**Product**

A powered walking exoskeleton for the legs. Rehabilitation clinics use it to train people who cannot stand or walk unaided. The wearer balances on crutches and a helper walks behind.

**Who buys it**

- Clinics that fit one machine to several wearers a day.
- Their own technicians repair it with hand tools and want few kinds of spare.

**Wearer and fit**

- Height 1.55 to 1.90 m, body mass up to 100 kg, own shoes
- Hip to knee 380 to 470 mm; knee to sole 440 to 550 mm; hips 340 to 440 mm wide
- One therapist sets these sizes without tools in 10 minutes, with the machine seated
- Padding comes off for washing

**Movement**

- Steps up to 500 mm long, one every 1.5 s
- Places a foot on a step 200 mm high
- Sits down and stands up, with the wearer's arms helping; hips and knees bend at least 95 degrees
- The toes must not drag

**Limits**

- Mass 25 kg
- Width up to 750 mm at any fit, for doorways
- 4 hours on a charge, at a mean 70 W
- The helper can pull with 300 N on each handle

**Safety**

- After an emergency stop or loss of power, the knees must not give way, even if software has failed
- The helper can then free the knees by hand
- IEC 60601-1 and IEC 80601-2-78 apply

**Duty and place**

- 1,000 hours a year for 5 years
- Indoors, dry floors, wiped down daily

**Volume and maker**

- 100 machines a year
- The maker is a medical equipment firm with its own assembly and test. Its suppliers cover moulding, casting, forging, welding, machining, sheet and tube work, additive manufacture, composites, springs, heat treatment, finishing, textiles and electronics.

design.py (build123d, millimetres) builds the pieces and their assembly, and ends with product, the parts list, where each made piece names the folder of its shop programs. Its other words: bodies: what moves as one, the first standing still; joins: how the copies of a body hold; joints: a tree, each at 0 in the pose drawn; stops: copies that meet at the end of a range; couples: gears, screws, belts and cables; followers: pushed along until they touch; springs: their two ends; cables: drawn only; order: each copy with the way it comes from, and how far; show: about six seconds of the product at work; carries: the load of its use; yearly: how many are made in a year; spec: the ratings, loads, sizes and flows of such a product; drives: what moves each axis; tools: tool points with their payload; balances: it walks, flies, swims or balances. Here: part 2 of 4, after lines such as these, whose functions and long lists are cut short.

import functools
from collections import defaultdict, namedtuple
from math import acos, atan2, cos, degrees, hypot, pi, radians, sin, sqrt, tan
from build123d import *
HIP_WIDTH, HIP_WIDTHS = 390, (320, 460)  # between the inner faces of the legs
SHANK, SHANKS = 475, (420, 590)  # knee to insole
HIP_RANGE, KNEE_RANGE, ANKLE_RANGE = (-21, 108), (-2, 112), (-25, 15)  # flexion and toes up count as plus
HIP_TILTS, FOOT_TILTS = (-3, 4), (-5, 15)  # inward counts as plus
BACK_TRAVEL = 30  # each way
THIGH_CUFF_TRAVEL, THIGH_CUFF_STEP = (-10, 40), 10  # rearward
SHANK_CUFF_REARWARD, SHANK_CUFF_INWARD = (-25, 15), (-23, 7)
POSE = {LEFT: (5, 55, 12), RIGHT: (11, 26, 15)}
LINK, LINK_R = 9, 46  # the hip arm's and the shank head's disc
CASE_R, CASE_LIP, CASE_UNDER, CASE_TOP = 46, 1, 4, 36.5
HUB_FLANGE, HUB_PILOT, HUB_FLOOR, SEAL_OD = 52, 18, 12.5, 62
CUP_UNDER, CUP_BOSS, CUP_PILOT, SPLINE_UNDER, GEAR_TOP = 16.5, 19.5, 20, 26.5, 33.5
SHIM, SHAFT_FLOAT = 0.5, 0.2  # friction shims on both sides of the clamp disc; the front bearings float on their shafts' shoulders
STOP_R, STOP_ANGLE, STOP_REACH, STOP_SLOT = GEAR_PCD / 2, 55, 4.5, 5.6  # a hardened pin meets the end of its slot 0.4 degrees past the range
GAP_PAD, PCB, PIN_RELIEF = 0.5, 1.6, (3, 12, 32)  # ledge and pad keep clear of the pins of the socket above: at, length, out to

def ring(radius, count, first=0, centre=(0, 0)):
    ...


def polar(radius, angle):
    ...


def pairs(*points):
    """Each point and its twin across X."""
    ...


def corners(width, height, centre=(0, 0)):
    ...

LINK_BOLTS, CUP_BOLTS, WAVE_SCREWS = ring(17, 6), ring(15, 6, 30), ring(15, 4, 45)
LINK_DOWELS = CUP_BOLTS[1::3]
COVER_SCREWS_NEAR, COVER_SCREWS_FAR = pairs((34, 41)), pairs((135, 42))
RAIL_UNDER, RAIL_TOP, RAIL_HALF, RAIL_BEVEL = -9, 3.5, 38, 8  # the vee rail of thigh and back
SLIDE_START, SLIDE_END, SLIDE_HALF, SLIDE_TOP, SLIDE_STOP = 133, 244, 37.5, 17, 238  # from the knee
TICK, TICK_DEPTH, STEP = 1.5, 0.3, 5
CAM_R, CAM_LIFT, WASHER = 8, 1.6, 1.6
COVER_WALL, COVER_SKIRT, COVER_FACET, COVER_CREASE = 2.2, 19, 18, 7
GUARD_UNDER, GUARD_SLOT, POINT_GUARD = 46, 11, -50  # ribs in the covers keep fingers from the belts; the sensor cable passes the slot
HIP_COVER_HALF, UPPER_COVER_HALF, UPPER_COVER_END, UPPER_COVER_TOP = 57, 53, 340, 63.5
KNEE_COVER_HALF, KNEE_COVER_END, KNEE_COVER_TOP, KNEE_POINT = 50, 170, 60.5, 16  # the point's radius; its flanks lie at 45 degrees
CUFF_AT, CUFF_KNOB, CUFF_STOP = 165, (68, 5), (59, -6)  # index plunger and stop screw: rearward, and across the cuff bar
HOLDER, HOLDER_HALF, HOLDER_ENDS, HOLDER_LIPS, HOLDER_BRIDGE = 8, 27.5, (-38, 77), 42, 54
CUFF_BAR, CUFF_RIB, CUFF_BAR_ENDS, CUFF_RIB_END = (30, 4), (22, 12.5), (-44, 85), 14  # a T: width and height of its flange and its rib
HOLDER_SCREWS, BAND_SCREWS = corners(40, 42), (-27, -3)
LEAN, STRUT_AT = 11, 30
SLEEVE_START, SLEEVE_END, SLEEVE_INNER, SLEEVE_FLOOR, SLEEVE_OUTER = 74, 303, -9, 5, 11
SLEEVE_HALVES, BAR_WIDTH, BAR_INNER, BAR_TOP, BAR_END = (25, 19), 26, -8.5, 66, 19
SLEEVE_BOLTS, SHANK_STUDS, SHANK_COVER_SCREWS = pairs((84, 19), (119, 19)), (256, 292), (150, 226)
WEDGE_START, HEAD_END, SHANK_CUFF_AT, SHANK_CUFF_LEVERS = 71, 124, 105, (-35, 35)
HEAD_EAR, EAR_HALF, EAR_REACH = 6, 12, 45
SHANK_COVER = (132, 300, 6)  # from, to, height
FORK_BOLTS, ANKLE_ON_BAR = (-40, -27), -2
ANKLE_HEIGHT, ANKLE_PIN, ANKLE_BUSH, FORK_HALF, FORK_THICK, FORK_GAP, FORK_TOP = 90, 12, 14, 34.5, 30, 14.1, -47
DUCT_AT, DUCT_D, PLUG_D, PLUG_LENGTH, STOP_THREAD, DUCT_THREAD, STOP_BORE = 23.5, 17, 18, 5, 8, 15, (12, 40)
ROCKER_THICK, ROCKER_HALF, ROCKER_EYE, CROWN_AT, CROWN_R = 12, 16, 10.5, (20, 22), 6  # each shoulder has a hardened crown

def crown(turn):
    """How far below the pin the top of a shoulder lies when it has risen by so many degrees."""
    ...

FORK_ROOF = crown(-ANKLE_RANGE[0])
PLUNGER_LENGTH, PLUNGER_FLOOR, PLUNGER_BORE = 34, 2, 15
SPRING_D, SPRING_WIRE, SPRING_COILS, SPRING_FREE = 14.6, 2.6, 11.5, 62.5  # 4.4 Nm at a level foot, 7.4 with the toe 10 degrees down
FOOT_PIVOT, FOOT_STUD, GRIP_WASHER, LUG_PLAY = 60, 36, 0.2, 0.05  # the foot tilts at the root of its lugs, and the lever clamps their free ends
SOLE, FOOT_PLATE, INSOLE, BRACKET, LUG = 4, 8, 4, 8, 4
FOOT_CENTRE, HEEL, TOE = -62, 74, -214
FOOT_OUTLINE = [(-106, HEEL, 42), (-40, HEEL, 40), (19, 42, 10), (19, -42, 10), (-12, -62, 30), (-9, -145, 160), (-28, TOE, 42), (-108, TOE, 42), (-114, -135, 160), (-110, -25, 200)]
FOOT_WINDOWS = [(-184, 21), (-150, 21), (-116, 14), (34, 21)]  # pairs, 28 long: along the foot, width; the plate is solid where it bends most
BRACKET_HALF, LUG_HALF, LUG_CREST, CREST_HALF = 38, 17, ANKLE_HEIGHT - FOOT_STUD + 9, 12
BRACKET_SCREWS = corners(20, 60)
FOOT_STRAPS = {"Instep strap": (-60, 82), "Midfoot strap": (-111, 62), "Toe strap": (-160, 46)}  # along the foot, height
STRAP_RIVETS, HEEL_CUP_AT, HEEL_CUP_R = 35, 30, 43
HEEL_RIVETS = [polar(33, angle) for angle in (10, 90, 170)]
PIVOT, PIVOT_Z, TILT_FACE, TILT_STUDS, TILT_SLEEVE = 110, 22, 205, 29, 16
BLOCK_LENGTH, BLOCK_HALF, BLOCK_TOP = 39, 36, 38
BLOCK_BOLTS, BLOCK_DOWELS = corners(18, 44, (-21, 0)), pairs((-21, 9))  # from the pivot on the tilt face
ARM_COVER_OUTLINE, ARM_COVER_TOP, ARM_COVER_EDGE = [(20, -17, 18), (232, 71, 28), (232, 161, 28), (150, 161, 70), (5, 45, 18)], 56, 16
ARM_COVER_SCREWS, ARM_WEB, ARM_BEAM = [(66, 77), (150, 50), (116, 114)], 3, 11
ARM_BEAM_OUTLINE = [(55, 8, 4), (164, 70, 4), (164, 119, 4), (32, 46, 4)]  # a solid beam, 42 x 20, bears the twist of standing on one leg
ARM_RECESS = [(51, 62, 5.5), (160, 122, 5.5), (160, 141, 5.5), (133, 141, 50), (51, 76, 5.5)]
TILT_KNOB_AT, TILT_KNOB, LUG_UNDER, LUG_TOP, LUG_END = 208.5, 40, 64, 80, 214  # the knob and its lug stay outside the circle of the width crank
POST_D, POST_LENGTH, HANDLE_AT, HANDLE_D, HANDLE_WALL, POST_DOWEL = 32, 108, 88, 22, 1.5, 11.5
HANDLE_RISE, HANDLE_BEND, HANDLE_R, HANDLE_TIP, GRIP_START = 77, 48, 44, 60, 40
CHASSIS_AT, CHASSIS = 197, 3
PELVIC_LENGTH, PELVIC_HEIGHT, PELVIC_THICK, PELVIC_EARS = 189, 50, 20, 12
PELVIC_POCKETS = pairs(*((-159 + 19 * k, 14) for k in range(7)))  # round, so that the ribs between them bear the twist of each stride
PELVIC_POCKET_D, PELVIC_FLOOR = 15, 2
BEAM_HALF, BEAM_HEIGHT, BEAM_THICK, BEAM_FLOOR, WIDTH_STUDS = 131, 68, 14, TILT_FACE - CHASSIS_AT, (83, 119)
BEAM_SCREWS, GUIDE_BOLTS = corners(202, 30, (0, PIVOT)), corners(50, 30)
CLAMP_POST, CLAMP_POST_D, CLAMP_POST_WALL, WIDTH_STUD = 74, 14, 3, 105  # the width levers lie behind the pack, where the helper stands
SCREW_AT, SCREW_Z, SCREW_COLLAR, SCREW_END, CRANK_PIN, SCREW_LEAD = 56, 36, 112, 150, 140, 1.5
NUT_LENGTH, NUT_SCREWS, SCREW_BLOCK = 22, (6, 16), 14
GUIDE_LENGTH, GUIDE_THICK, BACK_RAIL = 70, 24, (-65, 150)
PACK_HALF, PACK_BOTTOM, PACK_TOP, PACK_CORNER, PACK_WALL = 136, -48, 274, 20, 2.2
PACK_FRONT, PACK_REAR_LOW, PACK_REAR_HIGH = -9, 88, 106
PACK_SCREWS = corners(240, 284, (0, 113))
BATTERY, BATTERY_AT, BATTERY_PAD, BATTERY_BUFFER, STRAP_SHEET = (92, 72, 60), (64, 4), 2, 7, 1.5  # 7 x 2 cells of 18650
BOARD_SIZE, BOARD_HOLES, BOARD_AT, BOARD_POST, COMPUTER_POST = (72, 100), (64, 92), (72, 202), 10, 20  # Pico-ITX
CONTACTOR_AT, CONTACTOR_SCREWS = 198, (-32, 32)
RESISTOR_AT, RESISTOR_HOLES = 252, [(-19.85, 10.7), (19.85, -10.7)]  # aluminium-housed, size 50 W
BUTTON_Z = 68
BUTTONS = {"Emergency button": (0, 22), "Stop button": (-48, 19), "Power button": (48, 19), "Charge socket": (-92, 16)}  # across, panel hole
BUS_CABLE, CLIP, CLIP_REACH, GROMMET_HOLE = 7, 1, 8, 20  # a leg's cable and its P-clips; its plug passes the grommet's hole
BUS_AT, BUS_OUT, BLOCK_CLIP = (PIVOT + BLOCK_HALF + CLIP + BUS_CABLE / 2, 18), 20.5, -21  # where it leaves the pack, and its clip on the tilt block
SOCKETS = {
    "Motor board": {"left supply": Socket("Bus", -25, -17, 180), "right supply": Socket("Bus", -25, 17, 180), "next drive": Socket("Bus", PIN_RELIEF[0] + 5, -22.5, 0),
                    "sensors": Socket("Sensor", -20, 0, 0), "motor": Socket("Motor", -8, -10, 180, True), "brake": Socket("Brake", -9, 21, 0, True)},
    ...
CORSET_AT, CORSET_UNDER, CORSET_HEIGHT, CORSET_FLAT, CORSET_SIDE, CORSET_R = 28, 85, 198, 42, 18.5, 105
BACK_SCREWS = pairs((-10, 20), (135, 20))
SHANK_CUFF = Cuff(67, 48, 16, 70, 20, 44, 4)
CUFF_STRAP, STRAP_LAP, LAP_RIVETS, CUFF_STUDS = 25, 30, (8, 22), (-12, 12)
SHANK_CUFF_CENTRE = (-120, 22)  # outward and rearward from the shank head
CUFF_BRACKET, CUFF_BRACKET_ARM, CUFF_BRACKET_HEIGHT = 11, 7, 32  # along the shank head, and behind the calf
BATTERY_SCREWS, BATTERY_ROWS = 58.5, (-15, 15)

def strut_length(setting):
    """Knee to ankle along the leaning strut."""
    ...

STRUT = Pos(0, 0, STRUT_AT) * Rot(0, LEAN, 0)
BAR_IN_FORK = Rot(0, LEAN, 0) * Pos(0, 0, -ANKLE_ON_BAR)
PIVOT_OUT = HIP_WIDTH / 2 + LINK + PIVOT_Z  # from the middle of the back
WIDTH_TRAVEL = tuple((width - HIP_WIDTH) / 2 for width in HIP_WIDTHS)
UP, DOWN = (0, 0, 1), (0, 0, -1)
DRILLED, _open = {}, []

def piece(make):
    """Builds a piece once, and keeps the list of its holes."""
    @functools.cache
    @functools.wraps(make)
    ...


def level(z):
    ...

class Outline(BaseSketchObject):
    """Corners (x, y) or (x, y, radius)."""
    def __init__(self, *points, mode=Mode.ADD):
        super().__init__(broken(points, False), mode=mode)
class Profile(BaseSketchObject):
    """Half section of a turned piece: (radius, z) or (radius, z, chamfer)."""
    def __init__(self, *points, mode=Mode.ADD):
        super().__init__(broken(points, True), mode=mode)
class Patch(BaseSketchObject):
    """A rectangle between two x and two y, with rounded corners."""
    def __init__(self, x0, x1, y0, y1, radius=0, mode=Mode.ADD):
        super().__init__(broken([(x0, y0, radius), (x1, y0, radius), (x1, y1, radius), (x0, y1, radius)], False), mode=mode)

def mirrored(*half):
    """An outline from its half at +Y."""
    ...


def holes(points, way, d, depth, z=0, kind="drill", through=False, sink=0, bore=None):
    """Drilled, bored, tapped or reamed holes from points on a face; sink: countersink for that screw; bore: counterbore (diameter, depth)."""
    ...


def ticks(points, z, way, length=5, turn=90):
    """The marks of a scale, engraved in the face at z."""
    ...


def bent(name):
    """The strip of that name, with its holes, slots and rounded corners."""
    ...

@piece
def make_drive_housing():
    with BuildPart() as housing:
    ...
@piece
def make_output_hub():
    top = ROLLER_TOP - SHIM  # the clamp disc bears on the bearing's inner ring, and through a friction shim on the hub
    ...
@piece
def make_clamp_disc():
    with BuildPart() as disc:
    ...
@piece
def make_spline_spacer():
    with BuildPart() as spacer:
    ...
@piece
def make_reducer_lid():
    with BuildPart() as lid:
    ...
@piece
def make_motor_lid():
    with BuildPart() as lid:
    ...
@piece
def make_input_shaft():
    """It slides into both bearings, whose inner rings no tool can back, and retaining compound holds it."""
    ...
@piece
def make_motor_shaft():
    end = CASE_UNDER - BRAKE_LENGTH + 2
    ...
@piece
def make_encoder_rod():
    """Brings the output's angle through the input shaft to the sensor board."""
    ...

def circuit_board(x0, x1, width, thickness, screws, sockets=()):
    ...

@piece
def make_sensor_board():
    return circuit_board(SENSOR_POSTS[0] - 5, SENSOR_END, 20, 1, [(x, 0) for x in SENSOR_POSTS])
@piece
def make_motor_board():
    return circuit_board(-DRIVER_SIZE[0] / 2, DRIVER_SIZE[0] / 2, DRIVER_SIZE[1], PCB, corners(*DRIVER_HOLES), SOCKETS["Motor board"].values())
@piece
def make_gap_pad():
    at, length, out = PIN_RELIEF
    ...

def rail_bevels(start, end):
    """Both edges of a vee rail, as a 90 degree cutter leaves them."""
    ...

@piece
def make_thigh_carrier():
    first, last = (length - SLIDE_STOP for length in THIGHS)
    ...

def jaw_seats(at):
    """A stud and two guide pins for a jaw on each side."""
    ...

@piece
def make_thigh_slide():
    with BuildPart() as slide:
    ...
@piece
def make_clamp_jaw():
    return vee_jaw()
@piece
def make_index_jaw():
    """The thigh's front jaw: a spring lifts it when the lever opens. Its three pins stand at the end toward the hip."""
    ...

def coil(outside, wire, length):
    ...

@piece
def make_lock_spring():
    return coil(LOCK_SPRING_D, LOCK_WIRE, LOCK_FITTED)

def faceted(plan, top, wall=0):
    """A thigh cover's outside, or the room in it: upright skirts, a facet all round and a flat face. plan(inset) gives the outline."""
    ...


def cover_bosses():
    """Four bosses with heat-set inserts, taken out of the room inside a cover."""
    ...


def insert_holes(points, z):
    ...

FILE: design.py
def upper_cover_plan(inset):
    hip, knee = HIP_COVER_HALF - inset, UPPER_COVER_HALF - inset
    return mirrored((UPPER_COVER_END, knee), (-hip, hip + (hip - knee) * hip / UPPER_COVER_END, hip - 1))


def knee_cover_plan(inset):
    half = KNEE_COVER_HALF - inset
    flank = (-half * tan(pi / 8), half, half * 0.6)
    return [(KNEE_COVER_END, half), flank, (-half * sqrt(2), 0, KNEE_POINT - inset / 2), (flank[0], -half, flank[2]), (KNEE_COVER_END, -half)]


def thigh_cover(plan, top, pointed=False):
    with BuildPart() as room:
        add(faceted(plan, top, COVER_WALL))
        cover_bosses()
        with BuildSketch(Plane.YZ.offset(COVER_SCREWS_FAR[0][0])):
            Patch(-HIP_COVER_HALF, HIP_COVER_HALF, GUARD_UNDER, top)
            Patch(-GUARD_SLOT / 2, GUARD_SLOT / 2, GUARD_UNDER, top, mode=Mode.SUBTRACT)
        extrude(amount=COVER_WALL / 2, both=True, mode=Mode.SUBTRACT)
        if pointed:
            with BuildSketch(Plane.YZ.offset(POINT_GUARD)):
                Patch(-KNEE_COVER_HALF, KNEE_COVER_HALF, 0, top)
            extrude(amount=COVER_WALL / 2, both=True, mode=Mode.SUBTRACT)
    with BuildPart() as cover:
        add(faceted(plan, top))
        add(room.part, mode=Mode.SUBTRACT)
        insert_holes(COVER_SCREWS_NEAR + COVER_SCREWS_FAR, CASE_TOP)
    return cover.part


@piece
def make_upper_thigh_cover():
    end = UPPER_COVER_END
    with BuildPart() as cover:
        add(thigh_cover(upper_cover_plan, UPPER_COVER_TOP))
        with BuildSketch(Plane.XZ):  # the lower edge sweeps back toward the skirt
            Outline((end + 5, 70), (end + 5, 10), (end - 20, 10), (end - 12, 40, 60), (end - 1, 70))
        extrude(amount=60, both=True, mode=Mode.SUBTRACT)
    return cover.part


@piece
def make_knee_cover():
    """Slides inside the upper cover, and ends in a blunt point below the knee."""
    return thigh_cover(knee_cover_plan, KNEE_COVER_TOP, pointed=True)


@piece
def make_cuff_holder():
    """Two lips hold the bar's flange on the carrier; the bridge behind them takes the index plunger. X rearward, Z outward from the carrier's inner face."""
    (front, rear), flange, rib = HOLDER_ENDS, CUFF_BAR[0] / 2 + 0.05, CUFF_RIB[0] / 2 + 0.3
    with BuildPart() as holder:
        with BuildSketch(level(-HOLDER)):
            Patch(front, rear, -HOLDER_HALF, HOLDER_HALF, 4)
        extrude(amount=2 * HOLDER)
        with BuildSketch():
            Patch(front - 1, HOLDER_BRIDGE, -30, 30)
        extrude(amount=HOLDER, mode=Mode.SUBTRACT)
        with BuildSketch():
            Patch(front - 1, rear + 1, -flange, flange)
        extrude(amount=-CUFF_BAR[1] - 0.1, mode=Mode.SUBTRACT)
        with BuildSketch():
            Patch(front - 1, rear + 1, -rib, rib)
            Patch(HOLDER_LIPS, rear + 10, -flange, flange, 3.2)
        extrude(amount=-HOLDER, mode=Mode.SUBTRACT)
        holes(HOLDER_SCREWS, UP, 5.5, HOLDER, -HOLDER, through=True, sink=5)
        holes([CUFF_KNOB], UP, 10, HOLDER, 0, "tap", through=True)
        holes([CUFF_STOP], UP, 4, HOLDER, 0, "tap", through=True)
    return holder.part


@piece
def make_cuff_bar():
    (front, rear), (first, last) = CUFF_BAR_ENDS, THIGH_CUFF_TRAVEL
    with BuildPart() as bar:
        for (width, height), end in ((CUFF_BAR, rear), ((CUFF_RIB[0], HOLDER), rear), (CUFF_RIB, CUFF_RIB_END)):
            with BuildSketch():
                Patch(front, end, -width / 2, width / 2, 3)
            extrude(amount=-height)
        with BuildSketch():  # for the stop screw
            with Locations((CUFF_STOP[0] - (first + last) / 2, CUFF_STOP[1])):
                SlotCenterToCenter(last - first - 0.4, 4.4)
        extrude(amount=-HOLDER, mode=Mode.SUBTRACT)
        holes([(CUFF_KNOB[0] - setting, CUFF_KNOB[1]) for setting in range(first, last + 1, THIGH_CUFF_STEP)], DOWN, 5.1, HOLDER, through=True)
        holes([(x, 0) for x in BAND_SCREWS], UP, 6, CUFF_RIB[1], -CUFF_RIB[1], "tap", through=True)
    return bar.part


# ================================================================ shank, ankle and foot
def hub_seat(middle, sweep):
    """What a link has for the output hub: pilot, six bolts, two dowels and the stop pin's slot."""
    with BuildSketch() as slot:
        SlotArc(Edge.make_three_point_arc(*(polar(STOP_R, middle + turn) for turn in (-sweep / 2, 0, sweep / 2))), STOP_SLOT)
    extrude(slot.sketch, amount=STOP_REACH + 0.5, dir=DOWN, mode=Mode.SUBTRACT)
    holes([(0, 0)], DOWN, HUB_PILOT, LINK, 0, "ream", through=True)
    holes(LINK_BOLTS, UP, 6.6, LINK, -LINK, through=True, sink=6)
    holes(LINK_DOWELS, DOWN, 6, 4.3, 0, "ream")


KNEE_SLOT = (180, KNEE_RANGE[1] - KNEE_RANGE[0])  # middle, sweep
HIP_SLOT = (STOP_ANGLE - 90 - sum(HIP_RANGE) / 2, HIP_RANGE[1] - HIP_RANGE[0])


@piece
def make_shank_head():
    with BuildPart() as head:
        with BuildSketch(level(-LINK)) as plate:
            Circle(LINK_R)
            Outline(*mirrored((0, SLEEVE_HALVES[0]), (HEAD_END, SLEEVE_HALVES[0], 2)))
            fillet(plate.vertices().filter_by_position(Axis.X, 30, LINK_R - 1), 20)
        extrude(amount=LINK + 8)
        with BuildSketch(level(-LINK)):  # an ear for each lever of the cuff's bracket
            Outline(*mirrored((WEDGE_START, SLEEVE_HALVES[0]), (SHANK_CUFF_AT - EAR_HALF, SLEEVE_HALVES[0], 8), (SHANK_CUFF_AT - EAR_HALF, EAR_REACH, 10),
                              (SHANK_CUFF_AT + EAR_HALF, EAR_REACH, 10), (SHANK_CUFF_AT + EAR_HALF, SLEEVE_HALVES[0], 3.2), (HEAD_END - 3, SLEEVE_HALVES[0])))
        extrude(amount=HEAD_EAR)
        with BuildSketch():
            Patch(-50, WEDGE_START, -50, 50)
        extrude(amount=9, mode=Mode.SUBTRACT)
        with BuildSketch(Plane(STRUT * Pos(0, 0, SLEEVE_INNER))):  # the sleeve's seat
            Patch(WEDGE_START - 5, HEAD_END + 10, -30, 30)
        extrude(amount=15, mode=Mode.SUBTRACT)
        hub_seat(*KNEE_SLOT)
        inward = Plane(STRUT).z_dir * -1
        for x, y in SLEEVE_BOLTS:
            at = (STRUT * Pos(x, y, SLEEVE_INNER)).position
            holes([tuple(at)], inward, 5, (at.Z + LINK) / cos(radians(LEAN)) + 0.6, kind="tap", through=True)
        holes([(SHANK_CUFF_AT, y) for y in SHANK_CUFF_LEVERS], UP, 6.6, HEAD_EAR, -LINK, through=True)
    return head.part


SLEEVE_OUTLINE = mirrored((SLEEVE_START, SLEEVE_HALVES[0], 5), (SHANK_COVER[0], SLEEVE_HALVES[0], 200), (SLEEVE_END, SLEEVE_HALVES[1], 3))


@piece
def make_shank_sleeve():
    floor = SLEEVE_FLOOR + GRIP_WASHER  # a friction washer lies under each lever, between floor and bar
    with BuildPart() as sleeve:
        with BuildSketch(level(SLEEVE_INNER)):
            Outline(*SLEEVE_OUTLINE)
        extrude(amount=SLEEVE_OUTER - SLEEVE_INNER)
        with BuildSketch(level(floor)):
            Patch(SLEEVE_START - 1, SLEEVE_END + 1, -BAR_WIDTH / 2 - 0.05, BAR_WIDTH / 2 + 0.05)
        extrude(amount=-20, mode=Mode.SUBTRACT)
        holes(SLEEVE_BOLTS, DOWN, 5.5, SLEEVE_OUTER - SLEEVE_INNER, SLEEVE_OUTER, through=True, bore=(9, 7))
        holes([(x, 0) for x in SHANK_STUDS], DOWN, 6.6, SLEEVE_OUTER - floor, SLEEVE_OUTER, through=True)
        holes([(x, 0) for x in SHANK_COVER_SCREWS], DOWN, 3, SLEEVE_OUTER - floor, SLEEVE_OUTER, "tap", through=True)
    return sleeve.part


@piece
def make_shank_bar():
    """X along the strut from the ankle."""
    shortest, longest = (strut_length(setting) for setting in SHANKS)
    first, last = SHANK_STUDS[0] - longest, SHANK_STUDS[1] - shortest
    with BuildPart() as bar:
        with BuildSketch(level(BAR_INNER)):
            Patch(BAR_TOP - shortest, -BAR_END, -BAR_WIDTH / 2, BAR_WIDTH / 2, 4)
            with Locations(((first + last) / 2, 0)):
                SlotCenterToCenter(last - first - 0.6, 6.6, mode=Mode.SUBTRACT)
        extrude(amount=SLEEVE_FLOOR - BAR_INNER)
        ticks([(SLEEVE_END - strut_length(setting), 8.5) for setting in range(SHANKS[0], SHANKS[1] + 1, STEP)], SLEEVE_FLOOR, DOWN)
        holes([(x, 0) for x in FORK_BOLTS], DOWN, 6.6, SLEEVE_FLOOR - BAR_INNER, SLEEVE_FLOOR, through=True, bore=(11, 6.5))
    return bar.part


def nut_plate(span, width):
    with BuildPart() as plate:
        with BuildSketch():
            Patch(-span / 2 - 10, span / 2 + 10, -width / 2, width / 2, 6)
        extrude(amount=6)
        holes([(-span / 2, 0), (span / 2, 0)], DOWN, 6, 6, 6, "tap", through=True)
    return plate.part


@piece
def make_clamp_plate():
    """The nut of the two cam levers that set the shank's length."""
    return nut_plate(SHANK_STUDS[1] - SHANK_STUDS[0], 22)


@piece
def make_cuff_nut_plate():
    return nut_plate(SHANK_CUFF_LEVERS[1] - SHANK_CUFF_LEVERS[0], 16)


BRACKET_SLOTS = [(y - SHANK_CUFF_REARWARD[1], y - SHANK_CUFF_REARWARD[0]) for y in SHANK_CUFF_LEVERS]
CUFF_SLOT = [SHANK_CUFF_CENTRE[0] + stud + end for stud, end in zip(CUFF_STUDS, (-SHANK_CUFF_INWARD[1], -SHANK_CUFF_INWARD[0]))]
CUFF_BACK = SHANK_CUFF_CENTRE[1] + SHANK_CUFF.half


@piece
def make_cuff_bracket():
    """Along the shank head, then round behind the calf, with slots in both legs. X outward, Y rearward."""
    inner, front, tip, back = -LINK - CUFF_BRACKET, BRACKET_SLOTS[0][0] - 9, CUFF_SLOT[0] - 8, CUFF_BACK + CUFF_BRACKET_ARM
    with BuildPart() as bracket:
        with BuildSketch():
            Outline((-LINK, front, 3), (-LINK, CUFF_BACK + CUFF_BRACKET + 2, 26), (CUFF_SLOT[1] + 12, back, 60), (tip, back, 2), (tip, CUFF_BACK, 2), (inner, CUFF_BACK, 16), (inner, front, 3))
        extrude(amount=CUFF_BRACKET_HEIGHT / 2, both=True)
        with BuildSketch(Plane.YZ):
            for first, last in BRACKET_SLOTS:
                with Locations(((first + last) / 2, 0)):
                    SlotCenterToCenter(last - first - 0.6, 6.6)
        extrude(amount=inner, mode=Mode.SUBTRACT)
        with BuildSketch(Plane.XZ.offset(-back)):
            with Locations((sum(CUFF_SLOT) / 2, 0)):
                SlotCenterToCenter(CUFF_SLOT[1] - CUFF_SLOT[0] - 0.6, 5.6)
        extrude(amount=CUFF_BRACKET_ARM, mode=Mode.SUBTRACT)
    return bracket.part


@piece
def make_shank_cover():
    start, end, height = SHANK_COVER
    rows = [(start, 23.5, 0.4), (start + 28, 23.5, 1), ((start + end) / 2, 21.5, 1), (end - 28, 19.5, 0.8), (end, 18.5, 0.4)]  # X, half width, share of the height
    crowned = lambda x, half, share: Face(Wire([Edge.make_three_point_arc((x, -half, 1.5), (x, 0, 1.5 + (height - 1.5) * share), (x, half, 1.5)),
                                                *Wire.make_polygon([(x, half, 1.5), (x, half, 0), (x, -half, 0), (x, -half, 1.5)], close=False).edges()]))
    with BuildPart() as cover:
        loft([crowned(*row) for row in rows])
        with Locations(*[(x, 0) for x in SHANK_STUDS]):
            Cylinder(10, 20, mode=Mode.SUBTRACT)
        with Locations(*[(x, 0, 2.5) for x in SHANK_COVER_SCREWS]):
            Cylinder(1.7, 20, mode=Mode.SUBTRACT)
            Cylinder(3.3, 10, align=(Align.CENTER, Align.CENTER, Align.MIN), mode=Mode.SUBTRACT)
    return cover.part


@piece
def make_ankle_fork():
    """Double-action joint: the rear duct takes the spring, the front one the stop screw."""
    with BuildPart() as fork:
        with BuildSketch(level(-FORK_THICK / 2)):
            Outline((FORK_TOP, FORK_HALF, 3), (FORK_ROOF + 3, FORK_HALF, 8), (17.5, 0, 13), (FORK_ROOF + 3, -FORK_HALF, 8), (FORK_TOP, -FORK_HALF, 3))
        extrude(amount=FORK_THICK)
        with BuildSketch(level(-FORK_GAP / 2)):
            Patch(FORK_ROOF, 30, -40, 40)
        extrude(amount=FORK_GAP, mode=Mode.SUBTRACT)
        with BuildSketch(Plane.YZ.offset(FORK_ROOF)):  # room for the rocker's eye
            RectangleRounded(2 * ROCKER_EYE + 7, FORK_GAP, 3.2)
        extrude(amount=-FORK_ROOF - ROCKER_EYE - 1.5, mode=Mode.SUBTRACT)
        with BuildSketch(Plane(BAR_IN_FORK * Pos(0, 0, BAR_INNER))):
            Patch(-70, -BAR_END, -BAR_WIDTH / 2 - 0.03, BAR_WIDTH / 2 + 0.03, 3.2)
        extrude(amount=25, mode=Mode.SUBTRACT)
        holes([(0, 0)], DOWN, ANKLE_BUSH, FORK_THICK, FORK_THICK / 2, "ream", through=True)
        for x in FORK_BOLTS:
            at = (BAR_IN_FORK * Pos(x, 0, BAR_INNER)).position
            holes([tuple(at)], Plane(BAR_IN_FORK).z_dir * -1, 6, (at.Z + FORK_THICK / 2) / cos(radians(LEAN)) + 0.7, kind="tap", through=True)
        ducts = [(FORK_TOP, side * DUCT_AT, 0) for side in (1, -1)]
        holes(ducts, (1, 0, 0), DUCT_D, ROCKER_EYE + 2 - FORK_TOP, kind="ream", through=True)  # they run on as grooves in the cheeks
        holes(ducts, (1, 0, 0), PLUG_D, DUCT_THREAD, kind="tap")
    return fork.part


@piece
def make_ankle_rocker():
    """Plunger and stop screw roll on the crowns; the flank outside the rear one lies on the fork's roof with the toes fully down."""
    inner, outer = ANKLE_RANGE[1] + 1, -ANKLE_RANGE[0]
    peak = ring(CROWN_R / cos(radians(inner + outer) / 2), 1, 180 - (outer - inner) / 2, CROWN_AT)[0]
    tip, under = ring(7.5, 1, 90 - outer, peak)[0], FOOT_STUD - 12
    with BuildPart() as rocker:
        with BuildSketch(level(-ROCKER_THICK / 2)):
            Outline(*mirrored((-ROCKER_EYE, ROCKER_EYE, ROCKER_EYE), (peak[0] + (peak[1] - ROCKER_EYE) * tan(radians(inner)), ROCKER_EYE, 3.2), (*peak, CROWN_R), (*tip, 1),
                              (under - 3, tip[1], 3), (under, ROCKER_HALF, 3.2), (FOOT_PIVOT + 8, ROCKER_HALF, 2)))
            with Locations(((FOOT_PIVOT + FOOT_STUD) / 2, 0)):
                SlotOverall(22, 12, rotation=90, mode=Mode.SUBTRACT)
        extrude(amount=ROCKER_THICK)
        holes([(0, 0)], DOWN, ANKLE_PIN, ROCKER_THICK, ROCKER_THICK / 2, "ream", through=True)
        holes([(FOOT_PIVOT, ROCKER_HALF, 0)], (0, -1, 0), 5.98, 2 * ROCKER_HALF, kind="ream", through=True)
        holes([(FOOT_STUD, ROCKER_HALF, 0)], (0, -1, 0), 6.1, 2 * ROCKER_HALF, through=True)
    return rocker.part


@piece
def make_plunger():
    r = DUCT_D / 2 - 0.04
    with BuildPart() as plunger:
        with BuildSketch(Plane.XZ):
            Profile((0, 0), (r, 0, 0.3), (r, PLUNGER_LENGTH), (PLUNGER_BORE / 2, PLUNGER_LENGTH), (PLUNGER_BORE / 2, PLUNGER_FLOOR), (0, PLUNGER_FLOOR))
        revolve(axis=Axis.Z)
    return plunger.part


def plunger_tip(side):
    return crown(-POSE[side][2])


def spring_length(side):
    return plunger_tip(side) - PLUNGER_FLOOR - FORK_TOP - PLUG_LENGTH


@piece
def make_ankle_spring(side):
    return coil(SPRING_D, SPRING_WIRE, spring_length(side))


STOP_TIP = FORK_TOP - crown(ANKLE_RANGE[1])


@piece
def make_stop_screw():
    """Set for the whole 15 degrees; six and a half turns in leave none. The duct guides its shank, a nylon patch locks its thread, and its flat tip is hardened."""
    r = DUCT_D / 2 - 0.15
    with BuildPart() as screw:
        with BuildSketch(Plane.XZ):
            Profile((0, 0), (PLUG_D / 2, 0, 0.6), (PLUG_D / 2, 0.6 - STOP_THREAD), (r, -STOP_THREAD), (r, STOP_TIP, 0.5), (0, STOP_TIP))
        revolve(axis=Axis.Z)
        holes([(0, 0)], DOWN, *STOP_BORE)
        Box(20, 2, 5, mode=Mode.SUBTRACT)
    return screw.part


LUG_INNER, BRACKET_UNDER, BRACKET_TOP = ROCKER_HALF + GRIP_WASHER + LUG_PLAY, SOLE + FOOT_PLATE, SOLE + FOOT_PLATE + BRACKET


@piece
def make_foot_bracket():
    """X outward, Z up from the floor under the ankle."""
    pivot, arm, shoulder = ANKLE_HEIGHT - FOOT_PIVOT, FOOT_STUD - FOOT_PIVOT, LUG_CREST - 21
    turns = (FOOT_TILTS[0] + 0.5, sum(FOOT_TILTS) / 2, FOOT_TILTS[1] - 0.5)
    with BuildPart() as bracket:
        with BuildSketch(level(BRACKET_UNDER)):
            RectangleRounded(2 * LUG_HALF, 2 * BRACKET_HALF, 4)
        extrude(amount=BRACKET)
        with BuildSketch(Plane.XZ.offset(LUG_INNER), Plane.XZ.offset(-LUG_INNER - LUG)):
            Outline((-LUG_HALF, BRACKET_TOP), (LUG_HALF, BRACKET_TOP), (LUG_HALF, shoulder, 20), (CREST_HALF, LUG_CREST, 7), (-CREST_HALF, LUG_CREST, 7), (-LUG_HALF, shoulder, 20))
            SlotArc(Edge.make_three_point_arc(*((arm * sin(radians(turn)), pivot - arm * cos(radians(turn))) for turn in turns)), 6.4, mode=Mode.SUBTRACT)
        extrude(amount=LUG)
        holes([(0, LUG_INNER + LUG, pivot)], (0, -1, 0), 6.03, 2 * (LUG_INNER + LUG), kind="ream", through=True)
        holes(BRACKET_SCREWS, UP, 6, BRACKET, BRACKET_UNDER, "tap", through=True)
    return bracket.part


FOOT_RIVETS = [(FOOT_CENTRE + side * STRAP_RIVETS, y) for y, _ in FOOT_STRAPS.values() for side in (1, -1)] + [(FOOT_CENTRE + x, HEEL_CUP_AT + y) for x, y in HEEL_RIVETS]


@piece
def make_foot_plate():
    """Turned over, the same piece serves the right foot; so do sole and insole."""
    with BuildPart() as plate:
        with BuildSketch():
            Outline(*FOOT_OUTLINE)
            for y, width in FOOT_WINDOWS:
                with Locations((FOOT_CENTRE - 3 - width / 2, y), (FOOT_CENTRE + 3 + width / 2, y)):
                    RectangleRounded(width, 28, 5.5, mode=Mode.SUBTRACT)
        extrude(amount=FOOT_PLATE / 2, both=True)
        holes(BRACKET_SCREWS, DOWN, 6.6, FOOT_PLATE, FOOT_PLATE / 2, through=True)
        holes(FOOT_RIVETS, DOWN, 4.1, FOOT_PLATE, FOOT_PLATE / 2, through=True)
    return plate.part


@piece
def make_sole():
    with BuildPart() as sole:
        with BuildSketch():
            Outline(*FOOT_OUTLINE)
            for points, d in ((BRACKET_SCREWS, 11.5), (FOOT_RIVETS, 8)):
                with Locations(*points):
                    Circle(d / 2, mode=Mode.SUBTRACT)
        extrude(amount=SOLE / 2, both=True)
    return sole.part


@piece
def make_insole():
    """Level with the rivets, and clear of the straps and the heel cup."""
    inner, outer = FOOT_CENTRE - 25, FOOT_CENTRE + 25
    with BuildPart() as insole:
        with BuildSketch():
            Outline((outer, -182, 6), (-26, -182, 4), (-40, TOE + 6, 14), (-94, TOE + 6, 16), (-102, -182, 4), (inner, -182, 6), (inner, -38, 4), (-104, -38, 4),
                    (-102, HEEL_CUP_AT - 1, 4), (inner, HEEL_CUP_AT - 1, 2), (inner, HEEL_CUP_AT + 25, 23), (outer, HEEL_CUP_AT + 25, 23), (outer, HEEL_CUP_AT - 1, 2),
                    (-20, HEEL_CUP_AT - 1, 4), (-20, -38, 4), (outer, -38, 4))
        extrude(amount=INSOLE / 2, both=True)
    return insole.part


@piece
def make_heel_cup():
    with BuildPart() as cup:
        with BuildSketch(Plane.XZ):
            Outline((26.5, 0), (HEEL_CUP_R, 0), (HEEL_CUP_R + 1.5, 28, 150), (HEEL_CUP_R - 0.5, 58), (HEEL_CUP_R - 3.5, 58), (HEEL_CUP_R - 1.5, 28, 147),
                    (HEEL_CUP_R - 3, INSOLE, 2), (26.5, INSOLE))
        revolve(axis=Axis.Z, revolution_arc=180)
        with BuildSketch(Plane.YZ):
            Outline((-5, 14), (0, 14), (14, 57, 26), (60, 57), (60, 70), (-5, 70))
        extrude(amount=50, both=True, mode=Mode.SUBTRACT)
        with Locations(*HEEL_RIVETS):
            Cylinder(2.1, 2 * INSOLE + 2, mode=Mode.SUBTRACT)
    return cup.part


# ================================================================ hip arms and handles
def thigh_sweep(clear):
    """The room that the thigh takes at both ends of its range, seen along the hip axis."""
    with BuildSketch() as swept:
        Circle(clear)
        for flexion in HIP_RANGE:
            with Locations(Rot(0, 0, -90 - flexion)):
                Patch(0, 200, -clear, clear)
    return swept.sketch


def hip_arm():
    stop = (PELVIC_HEIGHT / 2 + (LINK + PIVOT_Z) * sin(radians(-HIP_TILTS[0]))) / cos(radians(HIP_TILTS[0]))  # the upper lug ends the outward tilt
    end, top = TILT_FACE + PELVIC_THICK, PIVOT + BLOCK_HALF
    with BuildPart() as arm:
        with BuildSketch(level(-LINK)) as plate:
            Outline((20, -15), (TILT_FACE - 3, LUG_UNDER, 10), (LUG_END, LUG_UNDER, 2), (LUG_END, LUG_TOP, 2), (TILT_FACE - 4, LUG_TOP, 3.2), (TILT_FACE - 4, PIVOT + stop, 3.2),
                    (end, PIVOT + stop, 1), (end, top, 3), (133, top, 60), (5, 43))
            Circle(LINK_R)
            fillet([corner for corner in plate.vertices() if abs(hypot(corner.X, corner.Y) - LINK_R) < 0.01 and abs(corner.Y) > 1], 15)
        extrude(amount=LINK)
        with BuildSketch():
            Outline(*ARM_BEAM_OUTLINE)
        extrude(amount=ARM_BEAM)
        with BuildSketch(level(-LINK)):
            Outline(*ARM_RECESS)
        extrude(amount=LINK - ARM_WEB, mode=Mode.SUBTRACT)
        hub_seat(*HIP_SLOT)
        holes([(TILT_FACE + x, PIVOT + y) for x, y in BLOCK_BOLTS], UP, 6.6, LINK, -LINK, through=True, sink=6)
        holes([(TILT_FACE + x, PIVOT + y) for x, y in BLOCK_DOWELS], DOWN, 6, 4.3, 0, "ream")
        holes(ARM_COVER_SCREWS[::2], UP, 3.4, ARM_WEB, -ARM_WEB, through=True)
        holes(ARM_COVER_SCREWS[1:2], UP, 3.4, LINK, -LINK, through=True, bore=(6, LINK - ARM_WEB))
        holes([(TILT_KNOB_AT, LUG_UNDER, -LINK / 2)], (0, 1, 0), 5, LUG_TOP - LUG_UNDER, kind="tap", through=True)
    return arm.part


def mirror_holes():
    flip = lambda v: Vector(v.X, -v.Y, v.Z)
    _open[-1] = [hole._replace(at=flip(hole.at), way=flip(hole.way)) for hole in _open[-1]]


@piece
def make_left_hip_arm():
    return hip_arm()


@piece
def make_right_hip_arm():
    arm = mirror(hip_arm(), Plane.XZ)
    mirror_holes()
    return arm


@functools.cache
def hip_arm_cover():
    with BuildPart() as room:
        with BuildSketch():
            Outline(*ARM_COVER_OUTLINE)
            offset(amount=-COVER_WALL)
        extrude(amount=ARM_COVER_TOP - COVER_WALL)
        fillet(room.edges().group_by(Axis.Z)[-1], ARM_COVER_EDGE - COVER_WALL)
        with BuildSketch():
            with Locations(*ARM_COVER_SCREWS):
                Circle(4.5)
        extrude(amount=ARM_COVER_TOP, mode=Mode.SUBTRACT)
    with BuildPart() as cover:
        with BuildSketch():
            Outline(*ARM_COVER_OUTLINE)
        extrude(amount=ARM_COVER_TOP)
        fillet(cover.edges().group_by(Axis.Z)[-1], ARM_COVER_EDGE)
        add(room.part, mode=Mode.SUBTRACT)
        extrude(thigh_sweep(HIP_COVER_HALF + 2), amount=70, mode=Mode.SUBTRACT)
        with BuildSketch(Plane.YZ.offset(TILT_FACE + 6)):  # window for the handle post and the tilt levers
            Patch(PIVOT - 41, PIVOT + 41, -15, PIVOT_Z + 19, 12)
        extrude(amount=30, mode=Mode.SUBTRACT)
        insert_holes(ARM_COVER_SCREWS, 0)
    return cover.part


@piece
def make_left_arm_cover():
    return hip_arm_cover()


@piece
def make_right_arm_cover():
    return mirror(hip_arm_cover(), Plane.XZ)


@piece
def make_tilt_block():
    """X rearward from the tilt face, Y from the pivot; two friction washers lie between it and the slide."""
    face, length = -GRIP_WASHER, BLOCK_LENGTH - GRIP_WASHER
    with BuildPart() as block:
        with BuildSketch(Plane.YZ.offset(face)):
            Outline((-BLOCK_HALF, 0, 1), (BLOCK_HALF, 0, 1), (BLOCK_HALF, BLOCK_TOP, 14), (-BLOCK_HALF, BLOCK_TOP, 14))
        extrude(amount=-length)
        holes([(face, 0, PIVOT_Z)], (-1, 0, 0), TILT_SLEEVE, length, kind="ream", through=True)
        holes([(face, side * TILT_STUDS, PIVOT_Z) for side in (1, -1)], (-1, 0, 0), 6, 15, kind="tap")
        holes(BLOCK_BOLTS, UP, 6, 13, 0, "tap")
        holes(BLOCK_DOWELS, UP, 6, 4, 0, "ream")
        for side in (1, -1):  # the cable's clip stands on whichever face is uppermost
            holes([(BLOCK_CLIP, side * BLOCK_HALF, BUS_OUT - CLIP_REACH)], (0, -side, 0), 3, 6.5, kind="tap")
    return block.part


@piece
def make_tilt_pin():
    """Hollow pivot, Z rearward from the tilt face; it also centres the handle post."""
    head, end = -BLOCK_LENGTH - 0.1, PELVIC_EARS + 6
    with BuildPart() as pin:
        with BuildSketch(Plane.XZ):
            Profile((4.25, head - 3), (9.5, head - 3, 0.5), (9.5, head), (TILT_SLEEVE / 2 - 0.02, head), (TILT_SLEEVE / 2 - 0.02, 0, 0.5), (5.99, 0), (5.99, end, 0.5), (4.25, end))
        revolve(axis=Axis.Z)
    return pin.part


@piece
def make_handle_post():
    with BuildPart() as post:
        with BuildSketch(Plane.XZ):
            Profile((0, 0), (POST_D / 2, 0, 0.5), (POST_D / 2, POST_LENGTH, 2), (0, POST_LENGTH))
        revolve(axis=Axis.Z)
        holes([(0, 0)], UP, 12, 6.5, 0, "ream")
        holes([(0, 0)], UP, 8, 28.5, 0, "tap")
        holes([(0, POST_DOWEL)], UP, 4, 5.5, 0, "ream")
        holes([(0, POST_D / 2, HANDLE_AT)], (0, -1, 0), HANDLE_D + 0.2, POST_D, kind="bore", through=True)
        holes([(0, 0)], DOWN, 6.6, POST_LENGTH - HANDLE_AT, POST_LENGTH, through=True, sink=6)
        holes([(0, 0)], DOWN, 6, 22, HANDLE_AT, "tap")
    return post.part


def handle_sweep(start, more, outside, inside):
    """Along the handle: up Z from the post's axis, then bent toward -Y."""
    foot, turn = -POST_D / 2, radians(HANDLE_BEND)
    with BuildLine(Plane.YZ) as path:
        rise = Line((0, foot + start), (0, foot + HANDLE_RISE))
        bend = JernArc(rise @ 1, (0, 0, 1), HANDLE_R, HANDLE_BEND)
        Line(bend @ 1, bend @ 1 + Vector(0, -sin(turn), cos(turn)) * (HANDLE_TIP + more))
    with BuildPart() as tube:
        with BuildSketch(level(foot + start)):
            Circle(outside / 2)
            if inside:
                Circle(inside / 2, mode=Mode.SUBTRACT)
        sweep(path=path.line)
    return tube.part


@piece
def make_handle():
    with BuildPart() as handle:
        add(handle_sweep(0, 0, HANDLE_D, HANDLE_D - 2 * HANDLE_WALL))
        with Locations(Plane.XZ):
            Cylinder(3.3, 30, mode=Mode.SUBTRACT)
    return handle.part

# ================================================================ back
@piece
def make_pelvic_slide():
    """X outward from the tilt pivot, Z rearward from the tilt face."""
    half = PELVIC_HEIGHT / 2
    first, last = WIDTH_STUDS[0] - PIVOT_OUT - WIDTH_TRAVEL[1], WIDTH_STUDS[1] - PIVOT_OUT - WIDTH_TRAVEL[0]
    with BuildPart() as slide:
        with BuildSketch():
            Outline(*mirrored((-PELVIC_LENGTH, half, 2), (-14, half, 3.2), (-14, BLOCK_HALF, 6), (POST_D / 2, BLOCK_HALF, 12)))
            with Locations(((first + last) / 2, 0)):
                SlotCenterToCenter(last - first - 0.6, 6.6, mode=Mode.SUBTRACT)
            with Locations((0, TILT_STUDS), (0, -TILT_STUDS)):
                SlotCenterToCenter(2 * TILT_STUDS * sin(radians(HIP_TILTS[1])) - 0.5, 6.6, mode=Mode.SUBTRACT)
        extrude(amount=PELVIC_THICK)
        with BuildSketch(level(PELVIC_EARS)):
            Patch(-20, 30, -40, 40)
        extrude(amount=10, mode=Mode.SUBTRACT)
        with BuildSketch():
            with Locations(*PELVIC_POCKETS):
                Circle(PELVIC_POCKET_D / 2)
        extrude(amount=PELVIC_THICK - PELVIC_FLOOR, mode=Mode.SUBTRACT)
        ticks([(PACK_HALF - width / 2 - LINK - PIVOT_Z, y) for width in range(HIP_WIDTHS[0], HIP_WIDTHS[1] + 1, 2 * STEP) for y in (-19, 19)], PELVIC_THICK, DOWN)
        holes([(0, 0)], DOWN, 12, PELVIC_EARS, PELVIC_EARS, "ream", through=True)
        holes([(0, side * POST_DOWEL) for side in (1, -1)], DOWN, 4, 5, PELVIC_EARS, "ream")
        holes(pairs(*((x - PELVIC_LENGTH, 19) for x in NUT_SCREWS)), DOWN, 4, 10, PELVIC_THICK, "tap")
    return slide.part


@piece
def make_back_frame():
    with BuildPart() as frame:
        with BuildSketch():
            Patch(-BEAM_HALF, BEAM_HALF, -BEAM_HEIGHT / 2, BEAM_HEIGHT / 2, 4)
        extrude(amount=BEAM_THICK)
        with BuildSketch(level(BEAM_FLOOR)):
            Rectangle(2 * BEAM_HALF + 2, PELVIC_HEIGHT + 0.1)
        extrude(amount=10, mode=Mode.SUBTRACT)
        holes([(side * x, 0) for x in WIDTH_STUDS for side in (1, -1)], DOWN, 6, BEAM_FLOOR, BEAM_FLOOR, "tap", through=True)
        holes(GUIDE_BOLTS, DOWN, 6.6, BEAM_FLOOR, BEAM_FLOOR, through=True, sink=6)
        holes([(x, y - PIVOT) for x, y in BEAM_SCREWS], DOWN, 4, BEAM_FLOOR, BEAM_FLOOR, "tap", through=True)
    return frame.part


@piece
def make_clamp_post():
    """Brings the force of a width lever through the pack onto the pelvic slide."""
    with BuildPart() as post:
        with BuildSketch():
            Circle(CLAMP_POST_D / 2)
            Circle(CLAMP_POST_D / 2 - CLAMP_POST_WALL, mode=Mode.SUBTRACT)
        extrude(amount=CLAMP_POST)
    return post.part


WIDTH_CLAMPS = [(side * x, PIVOT) for x in WIDTH_STUDS for side in (1, -1)]
RESISTOR_SCREWS = [(x, RESISTOR_AT + y) for x, y in RESISTOR_HOLES]
SCREW_BLOCK_AT = SCREW_COLLAR + 5 + SCREW_BLOCK / 2
BLOCK_SCREWS = [(side * SCREW_BLOCK_AT, SCREW_AT + y) for side in (1, -1) for y in (-7, 7)]
BATTERY_CLAMP_SCREWS = [(side * BATTERY_AT[0] + end * BATTERY_SCREWS, BATTERY_AT[1] + y) for side in (1, -1) for end in (1, -1) for y in BATTERY_ROWS]
BATTERY_STOPS = [stop for side in (1, -1) for stop in corners(60, BATTERY[1] + BATTERY_BUFFER, (side * BATTERY_AT[0], BATTERY_AT[1]))]
CONTACTOR_NUTS = [(0, CONTACTOR_AT + y) for y in CONTACTOR_SCREWS]
BOARD_POSTS = {side: corners(*BOARD_HOLES, (side * BOARD_AT[0], BOARD_AT[1])) for side in (1, -1)}


@piece
def make_chassis():
    with BuildPart() as chassis:
        with BuildSketch(level(-CHASSIS)):
            Patch(-BEAM_HALF, BEAM_HALF, PACK_BOTTOM + 6, PACK_TOP - 6, PACK_CORNER - 4)
            for side in (1, -1):
                Patch(side * BOARD_AT[0] - 24, side * BOARD_AT[0] + 24, BOARD_AT[1] - 38, BOARD_AT[1] + 38, 8, mode=Mode.SUBTRACT)
                Patch(side * BATTERY_AT[0] - 34, side * BATTERY_AT[0] + 34, BATTERY_AT[1] - 26, BATTERY_AT[1] + 26, 8, mode=Mode.SUBTRACT)
            for points, d in ((WIDTH_CLAMPS + [(x, y + PIVOT) for x, y in GUIDE_BOLTS], 6.6),
                              (BEAM_SCREWS + BLOCK_SCREWS + PACK_SCREWS, 4.5), (BOARD_POSTS[1] + BOARD_POSTS[-1] + BATTERY_STOPS, 4.2), (CONTACTOR_NUTS, 5.4)):
                with Locations(*points):
                    Circle(d / 2, mode=Mode.SUBTRACT)
        extrude(amount=CHASSIS)
        holes(BATTERY_CLAMP_SCREWS + RESISTOR_SCREWS, DOWN, 3, CHASSIS, 0, "tap", through=True)
    return chassis.part


@piece
def make_width_screw():
    """Z outward from the middle of the back; M10 up to the relief."""
    with BuildPart() as screw:
        with BuildSketch(Plane.XZ):
            Profile((0, 1), (5, 1, 1.2), (5, SCREW_COLLAR - 12), (3.8, SCREW_COLLAR - 12), (3.8, SCREW_COLLAR - 8), (4.98, SCREW_COLLAR - 8), (4.98, SCREW_COLLAR), (8, SCREW_COLLAR, 0.3),
                    (8, SCREW_COLLAR + 3.95, 0.3), (4.98, SCREW_COLLAR + 3.95), (4.98, SCREW_END, 0.5), (0, SCREW_END))
        revolve(axis=Axis.Z)
        holes([(0, 4.98, CRANK_PIN)], (0, -1, 0), 3, 9.96, kind="ream", through=True)
    return screw.part


NUT_Z = SCREW_Z - BEAM_FLOOR - PELVIC_THICK


@piece
def make_width_nut():
    """X along the screw, Y up from it, Z rearward from the slide."""
    seat = PIVOT - 19 - SCREW_AT
    with BuildPart() as nut:
        with BuildSketch(Plane.YZ):
            Outline((-9, 0, 5), (seat + 6, 0), (seat + 6, 6, 1), (14, 6, 3.2), (9, 2 * NUT_Z, 5), (-9, 2 * NUT_Z, 5))
        extrude(amount=NUT_LENGTH / 2, both=True)
        holes([(NUT_LENGTH / 2, 0, NUT_Z)], (-1, 0, 0), 10, NUT_LENGTH, kind="tap", through=True)
        holes([(x - NUT_LENGTH / 2, seat) for x in NUT_SCREWS], DOWN, 4.5, 6, 6, through=True)
    return nut.part


@piece
def make_screw_block():
    with BuildPart() as block:
        with BuildSketch(Plane.YZ):
            Outline((-12, 0), (12, 0), (12, SCREW_Z + 12, 11), (-12, SCREW_Z + 12, 11))
        extrude(amount=SCREW_BLOCK / 2, both=True)
        holes([(SCREW_BLOCK / 2, 0, SCREW_Z)], (-1, 0, 0), 12, SCREW_BLOCK, kind="ream", through=True)
        holes([(0, y - SCREW_AT) for _, y in BLOCK_SCREWS[:2]], UP, 4, 11, 0, "tap")
    return block.part


@piece
def make_back_guide():
    """X up, Z rearward, as the thigh slide."""
    with BuildPart() as guide:
        with BuildSketch(level(RAIL_TOP)):
            Patch(-GUIDE_LENGTH / 2, GUIDE_LENGTH / 2, -SLIDE_HALF, SLIDE_HALF, 3)
        extrude(amount=GUIDE_THICK)
        with BuildSketch(level(RAIL_TOP + 12)):
            Patch(-29, 29, -17, 17, 6)
        extrude(amount=GUIDE_THICK, mode=Mode.SUBTRACT)
        holes([(y, x) for x, y in GUIDE_BOLTS], DOWN, 6, 11, RAIL_TOP + GUIDE_THICK, "tap")
        holes([(0, 0)], UP, 5, 8, RAIL_TOP, "ream")
        jaw_seats(0)
    return guide.part


@piece
def make_back_slide():
    with BuildPart() as slide:
        with BuildSketch(level(RAIL_UNDER)):
            Patch(*BACK_RAIL, -RAIL_HALF, RAIL_HALF, 3)
            SlotCenterToCenter(2 * BACK_TRAVEL - 1.5, 6.5, mode=Mode.SUBTRACT)
            Patch(42, 122, -22, 22, 8, mode=Mode.SUBTRACT)
        extrude(amount=RAIL_TOP - RAIL_UNDER)
        rail_bevels(BACK_RAIL[0] - 10, BACK_RAIL[1] + 1)
        ticks([(GUIDE_LENGTH / 2 + x, y) for x in range(-BACK_TRAVEL, BACK_TRAVEL + 1, 2 * STEP) for y in (-31, 31)], RAIL_TOP, DOWN)
        holes(BACK_SCREWS, DOWN, 5, RAIL_TOP - RAIL_UNDER, RAIL_TOP, "tap", through=True)
    return slide.part


@functools.cache
def pack_body(wall):
    """The pack's outside, or the room in it: its back slopes, deeper at the top."""
    with BuildPart() as body:
        with BuildSketch(level(PACK_FRONT + wall)):
            Patch(wall - PACK_HALF, PACK_HALF - wall, PACK_BOTTOM + wall, PACK_TOP - wall, PACK_CORNER - wall)
        extrude(amount=150)
        split(bisect_by=PACK_BACK.offset(-wall), keep=Keep.BOTTOM)
        fillet(body.faces().sort_by(Axis.Z)[-1].edges(), 17 - wall)
        fillet(body.faces().sort_by(Axis.Z)[0].edges(), 4 - wall)
    return body.part


PACK_BACK = Plane((0, PACK_BOTTOM, PACK_REAR_LOW), x_dir=(1, 0, 0), z_dir=(0, PACK_REAR_LOW - PACK_REAR_HIGH, PACK_TOP - PACK_BOTTOM))


def crank_holes():
    add(Plane.YZ.offset(-150).location * Pos(SCREW_AT, SCREW_Z) * Solid.make_cylinder(9.5, 300), mode=Mode.SUBTRACT)


@piece
def make_pack_front():
    with BuildPart() as shell:
        add(pack_body(0))
        add(pack_body(PACK_WALL), mode=Mode.SUBTRACT)
        split(bisect_by=level(SCREW_Z), keep=Keep.BOTTOM)
        with BuildSketch(level(PACK_FRONT + 1)):
            with Locations(*PACK_SCREWS):
                Circle(6)
        extrude(amount=-CHASSIS - PACK_FRONT - 1)
        with BuildSketch():
            with Locations(*PACK_SCREWS):
                Circle(2.25)
            Patch(-SLIDE_HALF - 1, SLIDE_HALF + 1, PIVOT - GUIDE_LENGTH / 2 - 1, PIVOT + GUIDE_LENGTH / 2 + 1, 3)
        extrude(amount=-20, mode=Mode.SUBTRACT)
        with BuildSketch(Plane.YZ):  # the pelvic slides pass here, and the legs' cables above them
            Patch(PIVOT - PELVIC_HEIGHT / 2 - 1, PIVOT + PELVIC_HEIGHT / 2 + 1, BEAM_FLOOR - 1, SCREW_Z + 10, 2)
            with Locations(BUS_AT):
                Circle(GROMMET_HOLE / 2)
        extrude(amount=150, both=True, mode=Mode.SUBTRACT)
        crank_holes()
    return shell.part


@piece
def make_pack_rear():
    with BuildPart() as room:
        add(pack_body(PACK_WALL))
        with BuildSketch():
            with Locations(*PACK_SCREWS):
                Circle(5.5)
        extrude(amount=120, mode=Mode.SUBTRACT)
    with BuildPart() as shell:
        add(pack_body(0))
        add(room.part, mode=Mode.SUBTRACT)
        split(bisect_by=level(SCREW_Z + 0.3), keep=Keep.TOP)
        with BuildSketch():  # four posts stand on the chassis
            with Locations(*PACK_SCREWS):
                Circle(5.5)
        extrude(amount=SCREW_Z + 1)
        with Locations(*PACK_SCREWS):
            Cylinder(2.5, 22, mode=Mode.SUBTRACT)
        with Locations(*WIDTH_CLAMPS):
            Cylinder(CLAMP_POST_D / 2 + 0.4, 240, mode=Mode.SUBTRACT)
        with BuildSketch(PACK_BACK):  # air comes in below and leaves above
            for height in (92, 268):
                with Locations((0, height)):
                    with GridLocations(12, 1, 13, 1):
                        SlotOverall(30, 3, rotation=90)
        extrude(amount=5, both=True, mode=Mode.SUBTRACT)
        with BuildSketch(Plane.XZ.offset(-PACK_TOP)):
            for x, d in BUTTONS.values():
                with Locations((x, BUTTON_Z)):
                    Circle(d / 2 + 0.2)
        extrude(amount=5, both=True, mode=Mode.SUBTRACT)
        crank_holes()
    return shell.part


@piece
def make_battery_pad():
    with BuildPart() as pad:
        with BuildSketch():
            RectangleRounded(BATTERY[0] - 10, 46, 3)
        extrude(amount=BATTERY_PAD)
    return pad.part


@piece
def make_power_board():
    return circuit_board(-BOARD_SIZE[0] / 2, BOARD_SIZE[0] / 2, BOARD_SIZE[1], PCB, corners(*BOARD_HOLES), SOCKETS["Power board"].values())


@piece
def make_controller_board():
    return circuit_board(-BOARD_SIZE[0] / 2, BOARD_SIZE[0] / 2, BOARD_SIZE[1], PCB, corners(*BOARD_HOLES))


@piece
def make_body_pad():
    """At the back and at the belly."""
    with BuildPart() as pad:
        with BuildSketch():
            RectangleRounded(2 * CORSET_FLAT, CORSET_HEIGHT - 10, 20)
        extrude(amount=10)
    return pad.part


# ================================================================ rolled and bent strips
@piece
def make_thigh_band():
    return bent("Thigh band")


@piece
def make_thigh_liner():
    return bent("Thigh liner")


@piece
def make_thigh_strap():
    return bent("Thigh strap")


@piece
def make_inner_thigh_strap():
    return bent("Inner thigh strap")


@piece
def make_shin_pad():
    return bent("Shin pad")


@piece
def make_shank_band():
    return bent("Shank band")


@piece
def make_shank_liner():
    return bent("Shank liner")


@piece
def make_shank_strap():
    return bent("Shank strap")


@piece
def make_instep_strap():
    return bent("Instep strap")


@piece
def make_midfoot_strap():
    return bent("Midfoot strap")


@piece
def make_toe_strap():
    return bent("Toe strap")


@piece
def make_battery_clamp():
    return bent("Battery clamp")


@piece
def make_back_plate():
    return bent("Back plate")


@piece
def make_corset_half():
    return bent("Corset half")


@piece
def make_upper_belt_backing():
    return bent("Upper belt backing")


@piece
def make_lower_belt_backing():
    return bent("Lower belt backing")


@piece
def make_waist_belt():
    return bent("Waist belt")


# ================================================================ bought parts, to their catalogue sizes
def turned(*points):
    with BuildPart() as part:
        with BuildSketch(Plane.XZ):
            Profile(*points)
        revolve(axis=Axis.Z)
    return part.part


def tube(bore, outside, z0, z1, chamfer=0):
    return turned((bore / 2, z0, chamfer * bool(bore)), (outside / 2, z0, chamfer), (outside / 2, z1, chamfer), (bore / 2, z1, chamfer * bool(bore)))


def bored(part, points, d, z0, z1):
    with BuildPart() as drilled:
        add(part)
        with BuildSketch(level(z0)):
            with Locations(*points):
                Circle(d / 2)
        extrude(amount=z1 - z0, mode=Mode.SUBTRACT)
    return drilled.part


HEADS = {"Cap screw": {3: (5.5, 3), 4: (7, 4), 5: (8.5, 5), 6: (10, 6), 8: (13, 8)}, "Button screw": {3: (5.7, 1.65), 4: (7.6, 2.2), 5: (9.5, 2.75), 6: (10.5, 3.3)}}
KEYS = {"Cap screw": {3: 2.5, 4: 3, 5: 4, 6: 5, 8: 6}, "Set screw": {4: 2}, **dict.fromkeys(("Button screw", "Countersunk screw"), {3: 2, 4: 2.5, 5: 3, 6: 4})}
STANDARDS = {"Cap screw": "ISO4762", "Button screw": "ISO7380", "Countersunk screw": "ISO10642", "Set screw": "ISO4026"}


def make_screw(kind, d, length):
    r, (across, high) = d / 2, HEADS.get(kind, {}).get(d, (d, 0))
    head = {"Cap screw": [(r, 0), (across / 2, 0), (across / 2, high, 0.1 * d)], "Set screw": [(r, 0)], "Countersunk screw": [(r, -0.62 * d), (1.12 * d, 0)],
            "Button screw": [(r, 0), (across / 2, 0), (across / 2, 0.15 * high), (0.42 * across, 0.55 * high), (0.24 * across, high)]}[kind]
    with BuildPart() as screw:
        add(turned((0, -length), (r, -length, 0.1 * d), *head, (0, high)))
        with BuildSketch(level(high)):
            RegularPolygon(KEYS[kind][d] / 2, 6, major_radius=False)
        extrude(amount=-0.4 * d, mode=Mode.SUBTRACT)
    return screw.part


def make_dowel(d, length):
    return tube(0, d, 0, length, 0.1 * d)


def make_rivet(grip):
    return turned((0, 2.4), (2.2, 1.8), (3.5, 0), (2, 0), (2, -grip), (3.5, -grip), (2.2, -grip - 1.8), (0, -grip - 2.4))


def make_nut(bore, across, height):
    with BuildPart() as nut:
        with BuildSketch():
            RegularPolygon(across / 2, 6, major_radius=False)
            Circle(bore / 2, mode=Mode.SUBTRACT)
        extrude(amount=height)
    return nut.part


def make_knurled_nut(d, collar, height):
    return turned((d / 2, 0), (d, 0), (d, collar), (2 * d, collar, 0.5), (2 * d, height, 0.5), (d / 2, height))


def make_thumb_screw(length):
    return turned((0, -length), (2.5, -length, 0.5), (2.5, 0), (5, 0), (5, 7.5), (10, 7.5, 0.5), (10, 11.5, 0.5), (0, 11.5))


def make_index_body():
    """Screwed into the holder's bridge, whose top is z = 0."""
    with BuildPart() as body:
        add(turned((2.52, -HOLDER), (5, -HOLDER, 0.8), (5, 0), (5.5, 0), (5.5, 22, 0.5), (2.52, 22)))
        add(make_nut(8, 12, 5))
    return body.part


def make_index_pin():
    """With its knob, dropped into a hole of the cuff bar."""
    return turned((0, -HOLDER - 5), (2.5, -HOLDER - 5, 0.6), (2.5, 22), (6, 22), (6, 29), (10.5, 33), (10.5, 38, 1.5), (0, 39))


def make_cam_lever(stud, length):
    """Thrust washer, cam and handle, shut; the stud points down. Drawn as one piece"""
    with BuildPart() as lever:
        add(turned((0, -stud), (3, -stud, 0.6), (3, 0), (9, 0), (9, 3, 0.8), (4, 3), (4, 6), (0, 6)))
        with BuildSketch(Plane.XZ):
            with Locations((0, 11)):
                Circle(8)
            Outline((0, 10), (length * 0.4, 14, 40), (length, 10, 1), (length, 13.5, 1), (length * 0.4, 20, 60), (0, 18.9))
        extrude(amount=6.5, both=True)
    return lever.part


def make_lock_stud(length):
    """Stud and cross pin of a cam lever; z = 0 is the face of its washer."""
    with BuildPart() as stud:
        add(turned((0, -length), (3, -length, 0.6), (3, CAM_R + CAM_LIFT), (0, CAM_R + CAM_LIFT)))
        with Locations(Pos(0, 0, CAM_R + CAM_LIFT) * Rot(90, 0, 0)):
            Cylinder(4, 13)
    return stud.part


def make_lock_lever():
    """Shut, with its cam at dead centre; the ends of its slot meet the stud."""
    pivot = CAM_R + CAM_LIFT
    with BuildPart() as lever:
        with BuildSketch(Plane.XZ):
            with Locations((0, CAM_R)):
                Circle(CAM_R)
        extrude(amount=6.5, both=True)
        with BuildSketch(Plane.XZ):
            Outline((0, 7), (25, 11, 40), (63, 7, 1), (63, 10.5, 1), (25, 17, 60), (0, 15.9))
        extrude(amount=4.5, both=True)
        with BuildSketch(level(pivot + 3)):
            Patch(-12, 3, -3.05, 3.05)
        extrude(amount=-15, mode=Mode.SUBTRACT)
        with Locations(Pos(0, 0, pivot) * Rot(90, 0, 0)):
            Cylinder(4.02, 15, mode=Mode.SUBTRACT)
    return lever.part


def make_friction_shim():
    return bored(tube(CUP_PILOT + 0.3, 40, 0, SHIM), CUP_BOLTS, 5.5, 0, SHIM)
